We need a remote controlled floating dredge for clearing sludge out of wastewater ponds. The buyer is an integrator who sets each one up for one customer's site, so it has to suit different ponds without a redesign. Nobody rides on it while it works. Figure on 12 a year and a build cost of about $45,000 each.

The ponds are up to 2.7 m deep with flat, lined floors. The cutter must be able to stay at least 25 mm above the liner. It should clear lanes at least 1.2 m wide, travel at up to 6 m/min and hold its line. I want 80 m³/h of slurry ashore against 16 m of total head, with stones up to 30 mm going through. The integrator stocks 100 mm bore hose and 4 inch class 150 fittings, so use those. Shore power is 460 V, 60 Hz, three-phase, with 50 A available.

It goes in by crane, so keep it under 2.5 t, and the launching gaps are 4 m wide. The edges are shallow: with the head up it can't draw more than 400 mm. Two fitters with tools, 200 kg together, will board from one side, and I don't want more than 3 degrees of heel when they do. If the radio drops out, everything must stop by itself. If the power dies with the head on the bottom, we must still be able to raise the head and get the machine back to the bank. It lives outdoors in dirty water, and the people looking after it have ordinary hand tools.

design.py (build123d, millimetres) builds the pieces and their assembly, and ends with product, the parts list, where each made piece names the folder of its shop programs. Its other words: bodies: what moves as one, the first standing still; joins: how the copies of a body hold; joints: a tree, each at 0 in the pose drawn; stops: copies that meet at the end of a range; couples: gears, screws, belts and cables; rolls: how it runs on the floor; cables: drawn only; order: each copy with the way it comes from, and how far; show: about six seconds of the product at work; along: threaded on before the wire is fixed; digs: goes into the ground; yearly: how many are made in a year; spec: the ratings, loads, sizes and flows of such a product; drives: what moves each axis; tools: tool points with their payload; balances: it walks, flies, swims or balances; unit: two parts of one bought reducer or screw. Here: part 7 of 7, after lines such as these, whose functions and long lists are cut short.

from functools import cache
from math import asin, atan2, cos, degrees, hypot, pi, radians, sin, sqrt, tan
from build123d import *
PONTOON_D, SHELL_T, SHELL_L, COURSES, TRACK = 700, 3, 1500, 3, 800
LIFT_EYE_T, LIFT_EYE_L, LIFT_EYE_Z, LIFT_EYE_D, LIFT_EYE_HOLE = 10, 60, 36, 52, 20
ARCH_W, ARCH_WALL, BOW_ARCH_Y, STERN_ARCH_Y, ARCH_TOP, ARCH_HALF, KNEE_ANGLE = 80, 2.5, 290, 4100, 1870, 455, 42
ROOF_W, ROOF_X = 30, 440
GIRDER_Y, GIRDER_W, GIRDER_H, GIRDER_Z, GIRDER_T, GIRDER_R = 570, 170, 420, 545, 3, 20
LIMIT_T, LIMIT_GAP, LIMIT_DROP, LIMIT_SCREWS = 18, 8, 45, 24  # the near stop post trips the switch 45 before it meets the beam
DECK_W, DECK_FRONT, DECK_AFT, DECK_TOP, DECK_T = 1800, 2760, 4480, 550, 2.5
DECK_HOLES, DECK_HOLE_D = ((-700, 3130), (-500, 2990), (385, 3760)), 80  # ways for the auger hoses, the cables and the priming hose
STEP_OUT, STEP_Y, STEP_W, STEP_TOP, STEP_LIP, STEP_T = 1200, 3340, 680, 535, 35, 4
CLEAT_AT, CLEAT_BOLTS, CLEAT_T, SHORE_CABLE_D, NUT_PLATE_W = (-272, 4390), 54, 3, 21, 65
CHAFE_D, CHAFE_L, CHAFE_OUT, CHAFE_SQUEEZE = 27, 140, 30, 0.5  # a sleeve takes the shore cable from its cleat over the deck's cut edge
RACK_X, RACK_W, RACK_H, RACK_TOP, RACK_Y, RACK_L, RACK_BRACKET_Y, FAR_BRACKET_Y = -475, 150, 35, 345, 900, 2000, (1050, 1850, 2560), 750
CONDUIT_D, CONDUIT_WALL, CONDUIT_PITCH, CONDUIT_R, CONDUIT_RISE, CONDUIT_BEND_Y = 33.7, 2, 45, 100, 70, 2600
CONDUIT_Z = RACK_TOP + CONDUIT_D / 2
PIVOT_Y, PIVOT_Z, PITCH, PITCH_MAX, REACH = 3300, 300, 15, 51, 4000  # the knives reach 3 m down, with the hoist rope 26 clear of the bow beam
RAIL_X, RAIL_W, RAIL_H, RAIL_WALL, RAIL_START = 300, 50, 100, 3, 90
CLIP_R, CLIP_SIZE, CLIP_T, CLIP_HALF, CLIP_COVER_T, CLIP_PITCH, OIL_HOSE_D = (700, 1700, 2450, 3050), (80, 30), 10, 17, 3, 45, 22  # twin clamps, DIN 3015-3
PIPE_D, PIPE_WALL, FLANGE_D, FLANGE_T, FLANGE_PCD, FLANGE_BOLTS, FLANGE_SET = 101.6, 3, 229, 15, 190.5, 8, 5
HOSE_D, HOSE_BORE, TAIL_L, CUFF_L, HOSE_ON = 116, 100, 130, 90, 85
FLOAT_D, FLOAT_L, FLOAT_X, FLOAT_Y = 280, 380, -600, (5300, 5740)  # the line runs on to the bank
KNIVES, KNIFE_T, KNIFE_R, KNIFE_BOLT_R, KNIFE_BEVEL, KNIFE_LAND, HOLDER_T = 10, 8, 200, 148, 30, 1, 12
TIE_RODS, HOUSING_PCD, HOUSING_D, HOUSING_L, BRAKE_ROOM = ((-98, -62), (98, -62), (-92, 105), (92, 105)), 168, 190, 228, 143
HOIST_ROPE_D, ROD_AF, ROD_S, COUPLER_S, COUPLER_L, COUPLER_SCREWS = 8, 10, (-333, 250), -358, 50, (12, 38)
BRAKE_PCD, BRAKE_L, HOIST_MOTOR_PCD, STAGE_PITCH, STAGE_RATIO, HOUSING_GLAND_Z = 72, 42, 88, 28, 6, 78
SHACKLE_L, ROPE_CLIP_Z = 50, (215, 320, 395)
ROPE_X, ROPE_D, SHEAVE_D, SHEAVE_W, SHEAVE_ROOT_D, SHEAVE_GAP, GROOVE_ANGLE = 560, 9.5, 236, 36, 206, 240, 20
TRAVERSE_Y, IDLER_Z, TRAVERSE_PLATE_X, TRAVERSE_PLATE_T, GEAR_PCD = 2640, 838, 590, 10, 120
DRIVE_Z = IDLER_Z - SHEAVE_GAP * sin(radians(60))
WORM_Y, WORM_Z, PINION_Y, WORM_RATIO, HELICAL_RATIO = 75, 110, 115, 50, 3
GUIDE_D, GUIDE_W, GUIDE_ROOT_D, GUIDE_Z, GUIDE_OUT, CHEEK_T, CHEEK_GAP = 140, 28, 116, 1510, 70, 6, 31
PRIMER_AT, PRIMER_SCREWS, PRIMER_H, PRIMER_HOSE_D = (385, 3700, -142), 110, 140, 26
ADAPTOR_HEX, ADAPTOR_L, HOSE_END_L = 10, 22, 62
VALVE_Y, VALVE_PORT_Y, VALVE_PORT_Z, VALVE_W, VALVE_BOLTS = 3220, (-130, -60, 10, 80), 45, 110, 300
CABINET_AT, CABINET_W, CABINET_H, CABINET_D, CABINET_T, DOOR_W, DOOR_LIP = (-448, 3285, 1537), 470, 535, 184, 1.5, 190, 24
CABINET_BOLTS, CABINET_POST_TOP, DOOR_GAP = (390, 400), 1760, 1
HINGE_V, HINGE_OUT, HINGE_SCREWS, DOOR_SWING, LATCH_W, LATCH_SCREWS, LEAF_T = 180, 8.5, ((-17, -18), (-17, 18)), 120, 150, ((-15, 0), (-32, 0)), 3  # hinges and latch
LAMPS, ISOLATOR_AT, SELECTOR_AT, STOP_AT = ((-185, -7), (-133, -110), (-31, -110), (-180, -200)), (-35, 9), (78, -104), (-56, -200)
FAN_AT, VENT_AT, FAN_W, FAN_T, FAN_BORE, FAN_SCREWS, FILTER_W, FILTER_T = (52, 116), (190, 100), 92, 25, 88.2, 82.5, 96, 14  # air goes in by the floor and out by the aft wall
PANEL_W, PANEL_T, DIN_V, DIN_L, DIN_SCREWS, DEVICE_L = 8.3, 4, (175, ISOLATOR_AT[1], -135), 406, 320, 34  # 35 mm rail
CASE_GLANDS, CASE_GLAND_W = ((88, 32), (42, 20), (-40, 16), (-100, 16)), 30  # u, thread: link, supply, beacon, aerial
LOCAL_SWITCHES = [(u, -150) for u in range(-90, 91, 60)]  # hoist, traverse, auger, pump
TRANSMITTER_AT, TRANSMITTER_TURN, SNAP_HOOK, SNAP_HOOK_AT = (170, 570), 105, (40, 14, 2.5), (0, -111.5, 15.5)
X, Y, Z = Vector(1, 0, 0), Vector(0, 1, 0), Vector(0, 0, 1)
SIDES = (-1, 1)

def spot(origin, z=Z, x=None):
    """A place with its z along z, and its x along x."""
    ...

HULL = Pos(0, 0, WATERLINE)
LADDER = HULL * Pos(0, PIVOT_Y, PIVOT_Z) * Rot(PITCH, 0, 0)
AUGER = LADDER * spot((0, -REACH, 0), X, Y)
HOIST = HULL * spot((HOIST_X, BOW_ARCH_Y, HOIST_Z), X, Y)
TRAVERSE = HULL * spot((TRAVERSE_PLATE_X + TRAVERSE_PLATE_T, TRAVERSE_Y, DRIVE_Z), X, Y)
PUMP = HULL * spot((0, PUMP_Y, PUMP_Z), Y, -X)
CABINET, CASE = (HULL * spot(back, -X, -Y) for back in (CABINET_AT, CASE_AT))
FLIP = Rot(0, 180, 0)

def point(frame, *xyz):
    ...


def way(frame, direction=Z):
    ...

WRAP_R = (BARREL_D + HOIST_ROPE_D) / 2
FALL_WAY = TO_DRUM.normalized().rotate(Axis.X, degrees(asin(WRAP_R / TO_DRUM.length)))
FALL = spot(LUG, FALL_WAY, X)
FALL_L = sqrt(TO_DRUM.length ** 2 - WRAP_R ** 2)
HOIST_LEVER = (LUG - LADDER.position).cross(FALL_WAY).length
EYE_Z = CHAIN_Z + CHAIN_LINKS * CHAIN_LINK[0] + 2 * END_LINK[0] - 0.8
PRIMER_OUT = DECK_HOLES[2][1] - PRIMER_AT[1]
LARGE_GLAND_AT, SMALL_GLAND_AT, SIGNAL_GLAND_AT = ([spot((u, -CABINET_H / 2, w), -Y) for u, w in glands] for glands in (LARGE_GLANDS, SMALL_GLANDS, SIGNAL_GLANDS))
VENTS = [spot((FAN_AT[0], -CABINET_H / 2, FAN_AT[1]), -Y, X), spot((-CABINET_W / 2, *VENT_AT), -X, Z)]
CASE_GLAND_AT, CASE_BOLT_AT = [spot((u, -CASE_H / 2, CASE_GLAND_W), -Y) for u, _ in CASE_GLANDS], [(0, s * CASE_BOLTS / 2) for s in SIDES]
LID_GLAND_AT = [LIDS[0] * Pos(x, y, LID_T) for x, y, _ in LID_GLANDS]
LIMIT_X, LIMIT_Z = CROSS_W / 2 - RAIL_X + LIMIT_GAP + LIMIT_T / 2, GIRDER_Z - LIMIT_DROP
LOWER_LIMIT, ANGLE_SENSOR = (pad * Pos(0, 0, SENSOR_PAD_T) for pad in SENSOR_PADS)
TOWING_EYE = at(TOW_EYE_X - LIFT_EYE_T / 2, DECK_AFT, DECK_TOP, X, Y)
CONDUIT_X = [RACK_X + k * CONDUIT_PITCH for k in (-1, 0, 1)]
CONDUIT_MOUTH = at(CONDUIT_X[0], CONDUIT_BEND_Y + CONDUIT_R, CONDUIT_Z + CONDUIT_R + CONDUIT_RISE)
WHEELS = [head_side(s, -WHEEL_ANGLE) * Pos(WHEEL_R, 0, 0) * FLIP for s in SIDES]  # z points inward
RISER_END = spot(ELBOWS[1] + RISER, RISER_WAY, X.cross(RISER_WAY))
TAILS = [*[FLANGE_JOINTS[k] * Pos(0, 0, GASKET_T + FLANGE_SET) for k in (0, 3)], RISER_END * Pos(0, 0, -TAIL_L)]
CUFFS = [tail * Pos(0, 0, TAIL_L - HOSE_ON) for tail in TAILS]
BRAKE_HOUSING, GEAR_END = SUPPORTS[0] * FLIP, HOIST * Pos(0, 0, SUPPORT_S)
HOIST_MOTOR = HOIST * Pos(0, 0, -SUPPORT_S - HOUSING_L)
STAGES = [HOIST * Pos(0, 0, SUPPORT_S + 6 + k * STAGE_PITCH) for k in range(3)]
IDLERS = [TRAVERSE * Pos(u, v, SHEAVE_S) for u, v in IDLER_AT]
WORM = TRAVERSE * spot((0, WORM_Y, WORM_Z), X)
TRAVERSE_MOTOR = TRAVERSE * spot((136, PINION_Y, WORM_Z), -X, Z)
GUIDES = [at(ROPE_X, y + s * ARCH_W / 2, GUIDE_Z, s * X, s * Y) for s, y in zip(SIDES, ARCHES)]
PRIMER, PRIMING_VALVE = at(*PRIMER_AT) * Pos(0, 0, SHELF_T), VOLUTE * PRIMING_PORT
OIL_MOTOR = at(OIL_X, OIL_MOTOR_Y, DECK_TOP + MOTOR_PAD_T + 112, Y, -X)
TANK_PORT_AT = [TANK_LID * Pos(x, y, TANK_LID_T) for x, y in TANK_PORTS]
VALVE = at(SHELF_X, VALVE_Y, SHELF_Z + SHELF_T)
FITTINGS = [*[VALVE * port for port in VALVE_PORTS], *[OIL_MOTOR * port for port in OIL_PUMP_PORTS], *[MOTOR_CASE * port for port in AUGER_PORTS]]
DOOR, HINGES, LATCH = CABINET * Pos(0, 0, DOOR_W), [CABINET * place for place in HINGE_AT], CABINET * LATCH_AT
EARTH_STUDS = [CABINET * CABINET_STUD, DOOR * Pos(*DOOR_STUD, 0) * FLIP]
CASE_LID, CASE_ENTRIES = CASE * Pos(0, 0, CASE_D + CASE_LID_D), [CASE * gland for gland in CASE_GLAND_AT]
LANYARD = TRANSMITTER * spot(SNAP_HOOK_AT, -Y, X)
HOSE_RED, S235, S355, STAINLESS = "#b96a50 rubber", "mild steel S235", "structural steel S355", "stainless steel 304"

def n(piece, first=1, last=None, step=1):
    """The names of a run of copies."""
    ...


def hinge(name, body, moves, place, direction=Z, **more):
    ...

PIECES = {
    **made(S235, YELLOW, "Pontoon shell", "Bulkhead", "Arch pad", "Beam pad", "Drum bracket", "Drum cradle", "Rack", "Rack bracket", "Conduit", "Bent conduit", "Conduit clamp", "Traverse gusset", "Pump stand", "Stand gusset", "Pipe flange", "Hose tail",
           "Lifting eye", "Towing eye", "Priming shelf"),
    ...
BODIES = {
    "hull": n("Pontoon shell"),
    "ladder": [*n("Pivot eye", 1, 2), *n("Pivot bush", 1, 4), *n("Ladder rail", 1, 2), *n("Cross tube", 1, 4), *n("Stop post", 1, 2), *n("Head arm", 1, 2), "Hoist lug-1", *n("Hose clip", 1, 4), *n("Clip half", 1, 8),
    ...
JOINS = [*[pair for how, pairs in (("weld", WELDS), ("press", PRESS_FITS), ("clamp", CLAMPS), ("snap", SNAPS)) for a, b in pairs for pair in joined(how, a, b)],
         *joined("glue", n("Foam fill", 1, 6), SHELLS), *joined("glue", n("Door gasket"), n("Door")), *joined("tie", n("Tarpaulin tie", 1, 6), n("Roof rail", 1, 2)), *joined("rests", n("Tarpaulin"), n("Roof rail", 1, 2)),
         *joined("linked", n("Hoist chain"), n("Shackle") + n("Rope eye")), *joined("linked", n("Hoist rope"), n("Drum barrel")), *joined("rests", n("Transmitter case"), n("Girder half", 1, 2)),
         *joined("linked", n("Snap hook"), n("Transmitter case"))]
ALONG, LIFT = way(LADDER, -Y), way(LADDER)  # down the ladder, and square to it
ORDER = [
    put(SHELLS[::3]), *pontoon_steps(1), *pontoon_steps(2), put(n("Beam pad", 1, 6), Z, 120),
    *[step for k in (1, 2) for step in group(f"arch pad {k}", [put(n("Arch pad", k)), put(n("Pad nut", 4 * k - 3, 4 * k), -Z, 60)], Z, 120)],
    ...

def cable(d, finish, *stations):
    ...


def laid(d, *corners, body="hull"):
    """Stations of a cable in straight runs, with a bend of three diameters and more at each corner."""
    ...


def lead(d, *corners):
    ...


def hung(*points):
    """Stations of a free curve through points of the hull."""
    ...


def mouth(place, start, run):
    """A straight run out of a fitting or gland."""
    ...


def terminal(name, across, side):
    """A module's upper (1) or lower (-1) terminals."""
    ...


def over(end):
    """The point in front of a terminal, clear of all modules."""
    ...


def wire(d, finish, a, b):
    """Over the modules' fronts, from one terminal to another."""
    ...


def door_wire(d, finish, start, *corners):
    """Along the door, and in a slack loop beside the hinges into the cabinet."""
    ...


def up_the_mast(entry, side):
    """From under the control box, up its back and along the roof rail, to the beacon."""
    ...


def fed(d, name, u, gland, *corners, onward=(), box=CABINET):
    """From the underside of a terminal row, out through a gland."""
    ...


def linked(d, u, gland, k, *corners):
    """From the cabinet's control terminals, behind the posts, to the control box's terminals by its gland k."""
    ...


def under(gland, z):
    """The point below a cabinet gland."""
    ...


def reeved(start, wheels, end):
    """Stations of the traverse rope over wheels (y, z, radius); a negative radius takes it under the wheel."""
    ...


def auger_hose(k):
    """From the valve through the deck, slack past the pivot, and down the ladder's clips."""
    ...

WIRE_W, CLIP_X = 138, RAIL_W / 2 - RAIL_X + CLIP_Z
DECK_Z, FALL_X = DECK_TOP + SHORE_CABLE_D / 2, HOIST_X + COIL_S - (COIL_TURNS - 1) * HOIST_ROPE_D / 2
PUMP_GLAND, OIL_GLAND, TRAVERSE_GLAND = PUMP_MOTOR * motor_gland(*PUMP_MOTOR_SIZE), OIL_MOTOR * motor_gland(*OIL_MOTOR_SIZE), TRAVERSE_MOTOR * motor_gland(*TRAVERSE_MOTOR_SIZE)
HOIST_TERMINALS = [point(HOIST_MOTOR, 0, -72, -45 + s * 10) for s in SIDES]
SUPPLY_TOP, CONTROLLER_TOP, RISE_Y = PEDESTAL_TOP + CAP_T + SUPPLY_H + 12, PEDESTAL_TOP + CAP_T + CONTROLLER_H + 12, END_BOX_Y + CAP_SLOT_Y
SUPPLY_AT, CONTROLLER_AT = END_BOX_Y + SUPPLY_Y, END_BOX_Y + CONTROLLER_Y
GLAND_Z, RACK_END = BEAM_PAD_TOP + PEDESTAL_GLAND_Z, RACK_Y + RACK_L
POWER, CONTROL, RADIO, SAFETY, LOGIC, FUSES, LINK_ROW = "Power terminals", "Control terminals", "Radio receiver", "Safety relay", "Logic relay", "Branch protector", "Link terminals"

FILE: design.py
POWER_WIRES = [((POWER, -1, 1), ("Isolator switch", 0, -1)), (("Isolator switch", 0, 1), ("Main breaker", 0, 1)), (("Main breaker", 0, -1), ("Main contactor", 0, 1)), (("Main contactor", 0, -1), ("Pump breaker", 0, 1)),
               (("Pump breaker", 1, 1), ("Oil breaker", 0, 1)), (("Oil breaker", 1, 1), ("Drive breaker", 0, 1)), (("Pump breaker", 0, -1), ("Soft starter", 0, 1)), (("Soft starter", 0, -1), (POWER, 0, 1)),
               (("Oil breaker", 0, -1), ("Oil contactor", 0, 1)), (("Oil contactor", 0, -1), (POWER, 1, 1)), (("Drive breaker", -1, -1), ("Inverter", 0, 1)), (("Inverter", 0, -1), (POWER, 1, -1)),
               (("Drive breaker", 1, -1), (POWER, 1, 1)), (("Main breaker", 1, -1), ("Control breaker", 0, 1)), (("Control breaker", 0, -1), ("Control supply", 0, 1)),
               (("Drive breaker", 0, -1), ("Priming supply", 0, 1))]
CONTROL_WIRES = [(("Control supply", 0, -1), (CONTROL, 0, 1)), ((LINK_ROW, 1, 1), (FUSES, 0, -1)),  # 24 V
                 ((FUSES, -1, 1), (SAFETY, 0, 1)), ((FUSES, 0, 1), (RADIO, -1, 1)), ((FUSES, 1, 1), (LOGIC, 1, -1)), ((FUSES, 1, -1), (LINK_ROW, 1, -1)),  # its branches
                 (("Priming supply", -1, -1), ("Priming breaker", 0, 1)), (("Priming breaker", 0, -1), ("Priming contactor", 0, 1)), (("Priming contactor", 0, -1), (CONTROL, -1, -1)), (("Priming supply", 1, -1), (CONTROL, 1, 1)),
                 ((RADIO, 0, -1), (SAFETY, 1, -1)), ((RADIO, 1, -1), (SAFETY, 0, -1)),  # the radio's stop and start contacts
                 ((SAFETY, -1, -1), (LINK_ROW, -1, 1)), ((CONTROL, -1, 1), ("Main contactor", 1, -1)), (("Main contactor", -1, -1), (CONTROL, -1, 1)),  # stop button, reset, the coil and its feedback
                 ((SAFETY, 1, -1), (LINK_ROW, 0, 1)), ((SAFETY, 1, 1), (LOGIC, -1, 1)),  # safe 24 V
                 ((RADIO, 1, 1), (LOGIC, 0, -1)), ((LINK_ROW, -1, 1), (LOGIC, -1, -1)), ((LOGIC, 1, 1), (LINK_ROW, 1, 1)),  # keys, sensors, outputs
                 *[((CONTROL, k % 3 - 1, 1), (name, 1, 1)) for k, name in enumerate(("Soft starter", "Oil contactor", "Inverter", "Priming contactor"))]]  # commands, and the trip contacts back
# From a device in the door, by its terminal -1, 0 or 1
DOOR_WIRES = [*[(STOP_AT, k, (CONTROL, k, 1)) for k in SIDES], *[(SELECTOR_AT, k, (CONTROL, k, 1)) for k in (-1, 0, 1)], *[(lamp, k, (CONTROL, 0, k)) for lamp in LAMPS for k in SIDES]]

# 460 V 60 Hz three-phase, 40 A, from the bank's earth-leakage breaker by the 4G10 shore cable: power terminals, isolator, main breaker 50 A, main contactor, then
#   pump motor 15 kW 25 A: breaker 32 A, soft starter, 4G6;  oil motor 5.5 kW 10 A: breaker 16 A, contactor with overload, 4G1.5;
#   traverse motor 0.75 kW 1.6 A: drive breaker 10 A, inverter 2.2 A, screened 4G1.5;  hoist supply 3 A: drive breaker, power terminals, 4G1.5 in the bent conduit
# 24 V DC 60 A from the hoist supply, whose chopper takes the 190 W of the sinking ladder: hoist motor 25 A, ramped and limited to 50 A by the hoist controller, two 10 mm2 leads
# 24 V DC 10 A from the priming supply, behind the main contactor and the drive breaker: priming pump 4 A, which starts on that supply's current limit: breaker 6 A, contactor 30 A, 2 x 1.5
# 24 V DC 10 A from the control supply, behind its own 2 A breaker and ahead of the main contactor, by 3 x 2.5 to the branch protector in the control box; 5 A are drawn.
#   Each channel limits and trips at 2 A, so a short on one leaves the rail up:  1 safety relay and main contactor's coil;  2 radio receiver, with the aerial's coaxial cable;
#   3 logic relay, selector, local switches and door lamps;  4 upper and lower limit switch and angle sensor, 3 x 0.5 each to a logic relay input, and oil pressure and level switches by the valve's cable;
#   5 beacon, 2 x 0.75, and cabinet fan;  6 commands to soft starter, inverter, oil and priming contactors
# Safe 24 V, through the safety relay:  7 hoist enable, and hoist brake 0.8 A by the controller's brake relay, 7 x 0.5 and 2 x 0.75;  8 auger valve coils 1.3 A, 7 x 0.75
# A 50 x 0.75 cable joins the cabinet's control terminals to the control box. The fan's 45 m3/h through its mats hold the cabinet's 150 W to 8 K over the air
# Logic relay outputs, 14 of 16: soft starter, oil contactor, traverse ahead and astern, hoist up and down, two valve coils, priming contactor, beacon, four lamps; the analogue one sets the traverse speed
# At local the selector feeds the four switches on the control box in place of the receiver's relays, on the same inputs, and bridges the receiver's stop contact
# The stop button and the receiver's stop contact open the safety relay, which drops the main contactor and the safe 24 V, so the hoist brake closes even while the motor generates;
#   the selector or the transmitter's start key resets it. An overload stops only its own motor, by a logic relay input, and resets itself
# The logic relay stops lowering at the lower switch, or when the angle stands still and the motor's current falls (slack rope); it reverses a jammed auger at 100 bar, stops the oil pump at low level,
#   runs the priming pump for 45 s before each start of the slurry pump, and stops that pump when the ladder is within 8 degrees of level
CABLES = [
    fed(SHORE_CABLE_D, POWER, -160, LARGE_GLAND_AT[0], under(LARGE_GLAND_AT[0], 1170), (-300, 3415, 1170), (CLEAT_AT[0], 3680, 900), (CLEAT_AT[0], 3680, DECK_Z), (CLEAT_AT[0], 4250, DECK_Z),
        *[(CLEAT_AT[0], y, DECK_TOP + CHAFE_D / 2) for y in (4340, 4560)], (-420, 4760, 200), (FLOAT_X, FLOAT_Y[0], FLOAT_D / 2 + 11), (FLOAT_X, FLOAT_Y[-1] + FLOAT_L + 60, FLOAT_D / 2 + 11)),
    fed(17, POWER, -115, LARGE_GLAND_AT[1], under(LARGE_GLAND_AT[1], 1170), (-230, 3360, 1170), (-230, PUMP_GLAND.position.Y, 1060), PUMP_GLAND.position),
    fed(11, POWER, -70, SMALL_GLAND_AT[0], under(SMALL_GLAND_AT[0], 1190), (-340, 3310, 1190), (-340, 3310, 900), *mouth(OIL_GLAND, 0, 190)[::-1]),
    fed(11, POWER, -20, SMALL_GLAND_AT[1], under(SMALL_GLAND_AT[1], 1190), (-300, 3273, 1190), (-300, 3273, DECK_TOP + 6), (-270, 3150, DECK_TOP + 6), (-270, 2775, DECK_TOP + 6), (420, 2775, DECK_TOP + 6),
        (500, 2900, DECK_TOP + 6), (612, 2900, DECK_TOP + 6), *mouth(TRAVERSE_GLAND, 0, 42)[::-1]),
    linked(19, 62, LARGE_GLAND_AT[2], 0, under(LARGE_GLAND_AT[2], 1180), (-352, 3223, 1180), (-352, 3300, 1260), (-352, 3600, 1260)),
    linked(10, 110, SMALL_GLAND_AT[4], 1, under(SMALL_GLAND_AT[4], 1150), (-334, 3190, 1150), (-334, 3260, 1260), (-334, 3640, 1260)),
    fed(7, LINK_ROW, CASE_GLANDS[2][0], CASE_GLAND_AT[2], *up_the_mast(CASE_ENTRIES[2], 1), box=CASE),
    fed(6, RADIO, CASE_GLANDS[3][0], CASE_GLAND_AT[3], *up_the_mast(CASE_ENTRIES[3], -1), box=CASE),
    fed(12, POWER, -42, SMALL_GLAND_AT[2], under(SMALL_GLAND_AT[2], 1200), (-575, 3295, 1130), (-575, 3295, 790), (-560, 3000, 790), *mouth(CONDUIT_MOUTH, 0, 150)[1:], (CONDUIT_X[0], CONDUIT_BEND_Y + CONDUIT_R, CONDUIT_Z + 58),
        (CONDUIT_X[0], CONDUIT_BEND_Y + 42, CONDUIT_Z), (CONDUIT_X[0], RACK_Y - 50, CONDUIT_Z), (-775, RACK_Y - 70, GLAND_Z), (-775, RISE_Y, GLAND_Z), (-775, RISE_Y, 950), (-775, SUPPLY_AT, 950), (-775, SUPPLY_AT, SUPPLY_TOP)),
    fed(6.5, CONTROL, 170, SIGNAL_GLAND_AT[0], under(SIGNAL_GLAND_AT[0], 1190), (-490, 2990, 1120), (-490, 2990, CONDUIT_Z), (CONDUIT_X[1], RACK_END + 30, CONDUIT_Z), (CONDUIT_X[1], RACK_Y - 90, CONDUIT_Z),
        (-560, RACK_Y - 110, 470), (-825, RACK_Y - 100, GLAND_Z), (-825, RISE_Y, GLAND_Z), (-825, RISE_Y + 6, 750), (-825, CONTROLLER_AT + 22, 750)),
    fed(6, CONTROL, 146, SIGNAL_GLAND_AT[1], under(SIGNAL_GLAND_AT[1], 1140), (-508, 3004, 1100), (-508, 3004, CONDUIT_Z), (CONDUIT_X[2], 3004, CONDUIT_Z), (CONDUIT_X[2], RACK_Y - 60, CONDUIT_Z),
        (-400, 700, LIMIT_Z), (LIMIT_X, 700, LIMIT_Z), (LIMIT_X, GIRDER_Y + 20, LIMIT_Z)),
    fed(6, CONTROL, 154, SIGNAL_GLAND_AT[2], under(SIGNAL_GLAND_AT[2], 1150), (-476, 3080, 1120), (-476, 2974, 1060), (-476, 2974, 485), (RAIL_X, 2974, 485), point(LOWER_LIMIT, -90, 0, LIMIT_T / 2), point(LOWER_LIMIT, -20, 0, LIMIT_T / 2)),
    fed(6, CONTROL, 130, SIGNAL_GLAND_AT[3], under(SIGNAL_GLAND_AT[3], 1210), (-512, 3140, 1170), (-512, 3040, 1170), (-499, 2964, 1170), (-499, 2964, 470), (-100, 2964, 470), (-100, 3060, 470),
        onward=laid(6, *mouth(ANGLE_SENSOR * spot((0, 0, LIMIT_T / 2), X), 34, 20)[::-1], body="ladder")),
    fed(7, CONTROL, 138, SIGNAL_GLAND_AT[4], under(SIGNAL_GLAND_AT[4], 1100), (-522, 2980, 1040), (-522, 2980, 455), (420, 2980, 455), (420, 3200, 435), (420, 3600, 435), *mouth(PRIMER, PRIMER_H, 200)[::-1]),
    fed(9, CONTROL, 162, SMALL_GLAND_AT[3], under(SMALL_GLAND_AT[3], 1190), *mouth(VALVE * Pos(0, -125, 0), 138, 80)[::-1]),
    lead(5, *mouth(TANK_PORT_AT[3], 30, 44), (-735, 3900, 1000), (-735, 3200, 1000), *mouth(VALVE * spot((-20, -90, 114), Y), 0, 40)[::-1]),
    *[lead(7, (x, SUPPLY_AT, SUPPLY_TOP), (x, SUPPLY_AT, 935), (x, CONTROLLER_AT - 8, 935), (x, CONTROLLER_AT - 8, CONTROLLER_TOP)) for x in (-800, -790)],
    cable(13, "black rubber", *laid(13, (-800, CONTROLLER_AT + 22, 765), (-800, RISE_Y, 735), (-800, RISE_Y, 600), (-760, 580, GLAND_Z), (-760, 410, GLAND_Z), (-660, 370, 560), (-650, 340, 800)),
          *hung((-650, 340, 800), (-640, 330, 985), (-590, 330, 1260), (-484, 310, 1429), (-400, 290, 1500)), ("hull", HOIST_TERMINALS[1], Z)),
    cable(13, "black rubber", *laid(13, (-815, CONTROLLER_AT - 10, CONTROLLER_TOP), point(LID_GLAND_AT[0], 0, 0, 30)), *hung((-815, 595, 1020), (-775, 540, 1185), (-700, 500, 1314), (-541, 400, 1410), (-420, 300, 1480)),
          ("hull", HOIST_TERMINALS[0], Z)),
    lead(6, (-780, CONTROLLER_AT - 6, CONTROLLER_TOP), (-780, CONTROLLER_AT - 6, 900), *mouth(LID_GLAND_AT[1], -45, 100), (-760, 540, 1185), (-690, 500, 1305), (-535, 400, 1398), (-400, 310, 1455),
         *[point(BRAKE_HOUSING, 0, -r, s) for r, s in ((140, HOUSING_GLAND_Z), (36, HOUSING_GLAND_Z), (36, BRAKE_ROOM - BRAKE_L))]),
    *[wire(5, "black plastic", terminal(*a), terminal(*b)) for a, b in POWER_WIRES],
    *[wire(2.5, "blue plastic", terminal(*a), terminal(*b)) for a, b in CONTROL_WIRES],
    *[door_wire(2.5, "blue plastic", point(DOOR, u + 5 * k, v, -DEVICE_L), over(terminal(*end)), terminal(*end).position) for (u, v), k, end in DOOR_WIRES],
    *[cable(2.5, "blue plastic", *laid(2.5, *mouth(CASE_LID * Pos(u + 5 * k, v, 0) * FLIP, DEVICE_L, 20), *mouth(terminal(LINK_ROW, k, -1), 0, 20)[::-1])) for u, v in LOCAL_SWITCHES for k in SIDES],
    *[cable(2.5, "blue plastic", *laid(2.5, *mouth(CABINET * VENTS[0] * Pos(4 * k, 0, 0) * FLIP, CABINET_T + FAN_T, 40), *mouth(terminal(CONTROL, k, -1), 0, 20)[::-1])) for k in (-1, 0)],
    # Earth: from the terminals to the cabinet's stud, on to the door's stud, and to the hull by a cabinet bolt; motors and supplies by their cables' earth cores
    cable(4, "green plastic", *laid(4, terminal(POWER, 0, -1).position, point(terminal(POWER, 0, -1), 0, 0, 45), point(EARTH_STUDS[0], 0, 0, 60), point(EARTH_STUDS[0], 0, 0, 12))),
    door_wire(4, "green plastic", point(EARTH_STUDS[1], 0, 0, 12), point(CABINET, 100, -200, WIRE_W), *mouth(EARTH_STUDS[0], 12, 40)[::-1]),

    cable(4, "green plastic", *laid(4, terminal(POWER, -1, -1).position, point(CABINET, -141, -157, 70), point(CABINET, -CABINET_BOLTS[0] / 2, -CABINET_BOLTS[1] / 2, 70),
                                    point(CABINET, -CABINET_BOLTS[0] / 2, -CABINET_BOLTS[1] / 2, 20))),
    # Two slack lines hang from the step to the near pontoon
    *[cable(12, "black rubber", ("hull", point(HULL, -1150, y, STEP_TOP - STEP_T), -Z), *hung((-1150, y, STEP_TOP), (-1170, y - 130, 280), (-1180, y - 300, 140), (-1150, y - 420, 240)),
            ("hull", point(HULL, -TRACK - 0.8 * PONTOON_D / 2, y - 440, 0.6 * PONTOON_D / 2), X - Y * 0.5)) for y in (3370, 3190)],
    # Oil: tank to pump, pump to valve, valve to tank, and the auger's pair
    lead(29, *mouth(TANK_PORT_AT[0], HOSE_END_L, 96), *mouth(FITTINGS[4], HOSE_END_L, 292)[::-1]),
    lead(OIL_HOSE_D, *mouth(FITTINGS[5], HOSE_END_L, 124), (-850, VALVE_Y + VALVE_PORT_Y[2], 682), *mouth(FITTINGS[2], HOSE_END_L, 77)[::-1]),
    lead(OIL_HOSE_D, *mouth(FITTINGS[3], HOSE_END_L, 83), (-800, 3700, 900), *mouth(TANK_PORT_AT[1], HOSE_END_L, 144)[::-1]),
    auger_hose(0), auger_hose(1),
    # Priming water, from the pond to the top of the volute; the air leaves by the riser
    lead(PRIMER_HOSE_D, point(PRIMER, 0, PRIMER_OUT, 110), (*DECK_HOLES[2], 1105), point(PRIMING_VALVE, 150, 0, 28), point(PRIMING_VALVE, 60, 0, 28)),
    # The suction hose, with a loop under the ladder for its whole swing
    cable(HOSE_D, HOSE_RED, ("hull", point(CUFFS[0], 0, 0, CUFF_L), -Y), *hung((0, 2800, 890), (0, 2523, 822), (0, 2264, 699), (0, 1969, 525)),
          *[("ladder", point(HULL, 0, y, z), (-Y).rotate(Axis.X, slope)) for y, z, slope in ((1969, 525, 32), (1816, 138, 105), (1855, -7, 105), (1713, -388, 34), (1308, -379, -37))], ("ladder", point(CUFFS[1], 0, 0, CUFF_L), ALONG)),
    # Hoist rope, traverse rope, the riser's sling and its lashing, the tether that tows the floating line, and the transmitter's lanyard
    cable(HOIST_ROPE_D, "zinc steel", ("ladder", point(FALL, 0, 0, EYE_Z + ROPE_CLIP_Z[-1] + 24), FALL_WAY), ("hull", point(FALL, FALL_X, 0, FALL_L - 40), FALL_WAY), ("drum", point(FALL, FALL_X, 0, FALL_L - 24), FALL_WAY)),
    cable(ROPE_D, "zinc steel", *reeved((-1500, 1465), [(BOW_ARCH_Y - ARCH_W / 2 - GUIDE_OUT, GUIDE_Z, (GUIDE_ROOT_D + ROPE_D) / 2), (TRAVERSE_Y - SHEAVE_GAP / 2, IDLER_Z, (SHEAVE_ROOT_D + ROPE_D) / 2),
                                                        (TRAVERSE_Y, DRIVE_Z, -(SHEAVE_ROOT_D + ROPE_D) / 2), (TRAVERSE_Y + SHEAVE_GAP / 2, IDLER_Z, (SHEAVE_ROOT_D + ROPE_D) / 2),
                                                        (STERN_ARCH_Y + ARCH_W / 2 + GUIDE_OUT, GUIDE_Z, (GUIDE_ROOT_D + ROPE_D) / 2)], (6000, 1520))),
    cable(8, "#d9c9a8 fabric", *laid(8, (-ROOF_X - ROOF_W / 2, 3600, ARCH_TOP + 5), point(RISER_END, 0, PIPE_D / 2 + 12, 10 - TAIL_L))),
    cable(8, "#d9c9a8 fabric", *[("hull", point(turn, PIPE_D / 2 + 4, 0, 0), way(turn, Y)) for turn in (RISER_END * Pos(0, 0, 1.1 * k - TAIL_L) * Rot(0, 0, 45 * k) for k in range(25))]),
    cable(8, "#d9c9a8 fabric", *laid(8, *mouth(TOWING_EYE * Pos(LIFT_EYE_Z, 0, 0), LIFT_EYE_T, -40), (FLOAT_X, FLOAT_Y[0] - 50, HOSE_D / 2 + 4))),
    cable(6, "black fabric", *laid(6, *mouth(LANYARD, SNAP_HOOK[0] + SNAP_HOOK[2], 30), (370, 560, GIRDER_Z + GIRDER_H + 3), (370, 478, GIRDER_Z + GIRDER_H + 3), (370, 478, 700))),
]

MOTOR_RPM = 1750
DRUM_PER_DEGREE = HOIST_LEVER / WRAP_R
HOIST_TORQUE, HOIST_RPM = 1.43 * STAGE_RATIO ** 3 * 0.8, 3000 / STAGE_RATIO ** 3  # at the drum


def hauled(distance):
    """What turns as the dredge pulls itself ahead along the rope."""
    sheave, pulley = (degrees(2 * distance / (root + ROPE_D)) for root in (SHEAVE_ROOT_D, GUIDE_ROOT_D))
    return {"roll": distance, "traverse": sheave, "fore idler": -sheave, "aft idler": -sheave, "bow pulley": -pulley, "stern pulley": -pulley}


product = {
    "name": "Remote-controlled floating dredge",
    "yearly": 12,
    "pieces": PIECES,
    "bodies": BODIES,
    "joins": JOINS,
    "joints": [
        hinge("ladder", "hull", "ladder", LADDER, X, range=[-PITCH, PITCH_MAX - PITCH]),
        hinge("auger", "ladder", "auger", AUGER),
        hinge("near wheel", "ladder", "near wheel", WHEELS[0]), hinge("far wheel", "ladder", "far wheel", WHEELS[1]),
        hinge("drum", "hull", "drum", HOIST), hinge("second carrier", "hull", "second carrier", STAGES[1]), hinge("first carrier", "hull", "first carrier", STAGES[2]), hinge("hoist rotor", "hull", "hoist rotor", HOIST_MOTOR),
        hinge("traverse", "hull", "drive sheave", TRAVERSE), hinge("worm", "hull", "worm", WORM), hinge("traverse rotor", "hull", "traverse rotor", TRAVERSE_MOTOR, -Z),
        hinge("fore idler", "hull", "fore idler", IDLERS[0]), hinge("aft idler", "hull", "aft idler", IDLERS[1]),
        hinge("bow pulley", "hull", "bow pulley", GUIDES[0] * Pos(GUIDE_OUT, 0, 0), -Z), hinge("stern pulley", "hull", "stern pulley", GUIDES[1] * Pos(GUIDE_OUT, 0, 0)),
        hinge("impeller", "hull", "impeller", PUMP, -Z), hinge("oil pump", "hull", "oil pump", OIL_MOTOR),
        hinge("latch", "hull", "latch", LATCH, -Z, range=[0, 90], holds_by=["Latch base-1", "Latch hook-1"]),
        hinge("door", "hull", "door", HINGES[0], -Z, range=[0, DOOR_SWING], after={"latch": 90}, holds_by=["Latch hook-1", "Door-1"]),
    ],
    "stops": [{"joint": "ladder", "at": -PITCH, "between": ["Stop post-1", "Girder half-1"]}, {"joint": "door", "at": DOOR_SWING, "between": ["Hinge leaf-1", "Hinge base-1"]},
              {"joint": "latch", "at": 90, "between": ["Latch hook-1", "Latch base-1"]}],
    "couples": [
        {"follows": "drum", "drive": "ladder", "ratio": DRUM_PER_DEGREE, "cable": True},
        {"follows": "second carrier", "drive": "drum", "ratio": STAGE_RATIO, "between": ["Second carrier-1", "Output carrier-1"], "unit": True},
        {"follows": "first carrier", "drive": "second carrier", "ratio": STAGE_RATIO, "between": ["First carrier-1", "Second carrier-1"], "unit": True},
        {"follows": "hoist rotor", "drive": "first carrier", "ratio": STAGE_RATIO, "between": ["Sun pinion-1", "First carrier-1"], "unit": True},
        {"follows": "worm", "drive": "traverse", "ratio": WORM_RATIO, "between": ["Worm shaft-1", "Worm wheel-1"], "unit": True},
        {"follows": "traverse rotor", "drive": "worm", "ratio": -HELICAL_RATIO, "between": ["Traverse rotor-1", "Worm shaft-1"], "unit": True},
    ],
    "drives": [
        {"joint": "ladder", "by": ["Hoist motor-1", "Hoist armature-1"], "rated": round(HOIST_TORQUE * DRUM_PER_DEGREE), "peak": round(2 * HOIST_TORQUE * DRUM_PER_DEGREE), "speed": round(6 * HOIST_RPM / DRUM_PER_DEGREE, 2), "brake": True},
        {"joint": "traverse", "by": ["Traverse motor-1", "Traverse rotor-1"], "rated": 400, "peak": 600, "speed": 6 * MOTOR_RPM / WORM_RATIO / HELICAL_RATIO},  # no brake: the worm holds it
        {"joint": "auger", "by": ["Auger motor-1", "Auger motor shaft-1"], "rated": 407, "peak": 600, "speed": 360},  # at 73 bar, and at the relief's setting
        {"joint": "impeller", "by": ["Pump motor-1", "Pump rotor-1"], "rated": 81, "peak": 200, "speed": 6 * MOTOR_RPM},
        {"joint": "oil pump", "by": ["Oil motor-1", "Oil rotor-1"], "rated": 30, "peak": 70, "speed": 6 * MOTOR_RPM},  # the relief asks 31, inside the service factor
    ],
    "tools": [{"on": "Shroud-1", "at": AUGER.position, "payload_kg": 40}],
    "balances": True,
    "rolls": {"along": -Y, "wheels": [["near wheel", "Gauge wheel-1"], ["far wheel", "Gauge wheel-2"]]},
    "digs": n("Knife", 1, 2 * KNIVES),
    "cables": CABLES,
    "order": ORDER,
    "show": [
        {"move": {"ladder": -PITCH}, "seconds": 1.5},
        {"move": {"ladder": 0, "auger": 360, "impeller": 1080, "oil pump": 1080}, "seconds": 1.5},
        {"move": {"auger": 1440, "impeller": 4320, "oil pump": 4320, **hauled(450)}, "seconds": 3, "steady": True},
    ],
    "spec": {"grams": 1750000, "volts": 460, "watts": 22000, "loads": [{"joint": "traverse", "newton_metres": 400}, {"in": "Volute-1", "bar": 2.5}],
             "flows": [{"of": "water", "bar": 2.5, "in": point(TAILS[0], 0, 0, TAIL_L - 10), "out": point(HULL, FLOAT_X, FLOAT_Y[-1] + FLOAT_L + 50, 0), "bore": 50}]},
}
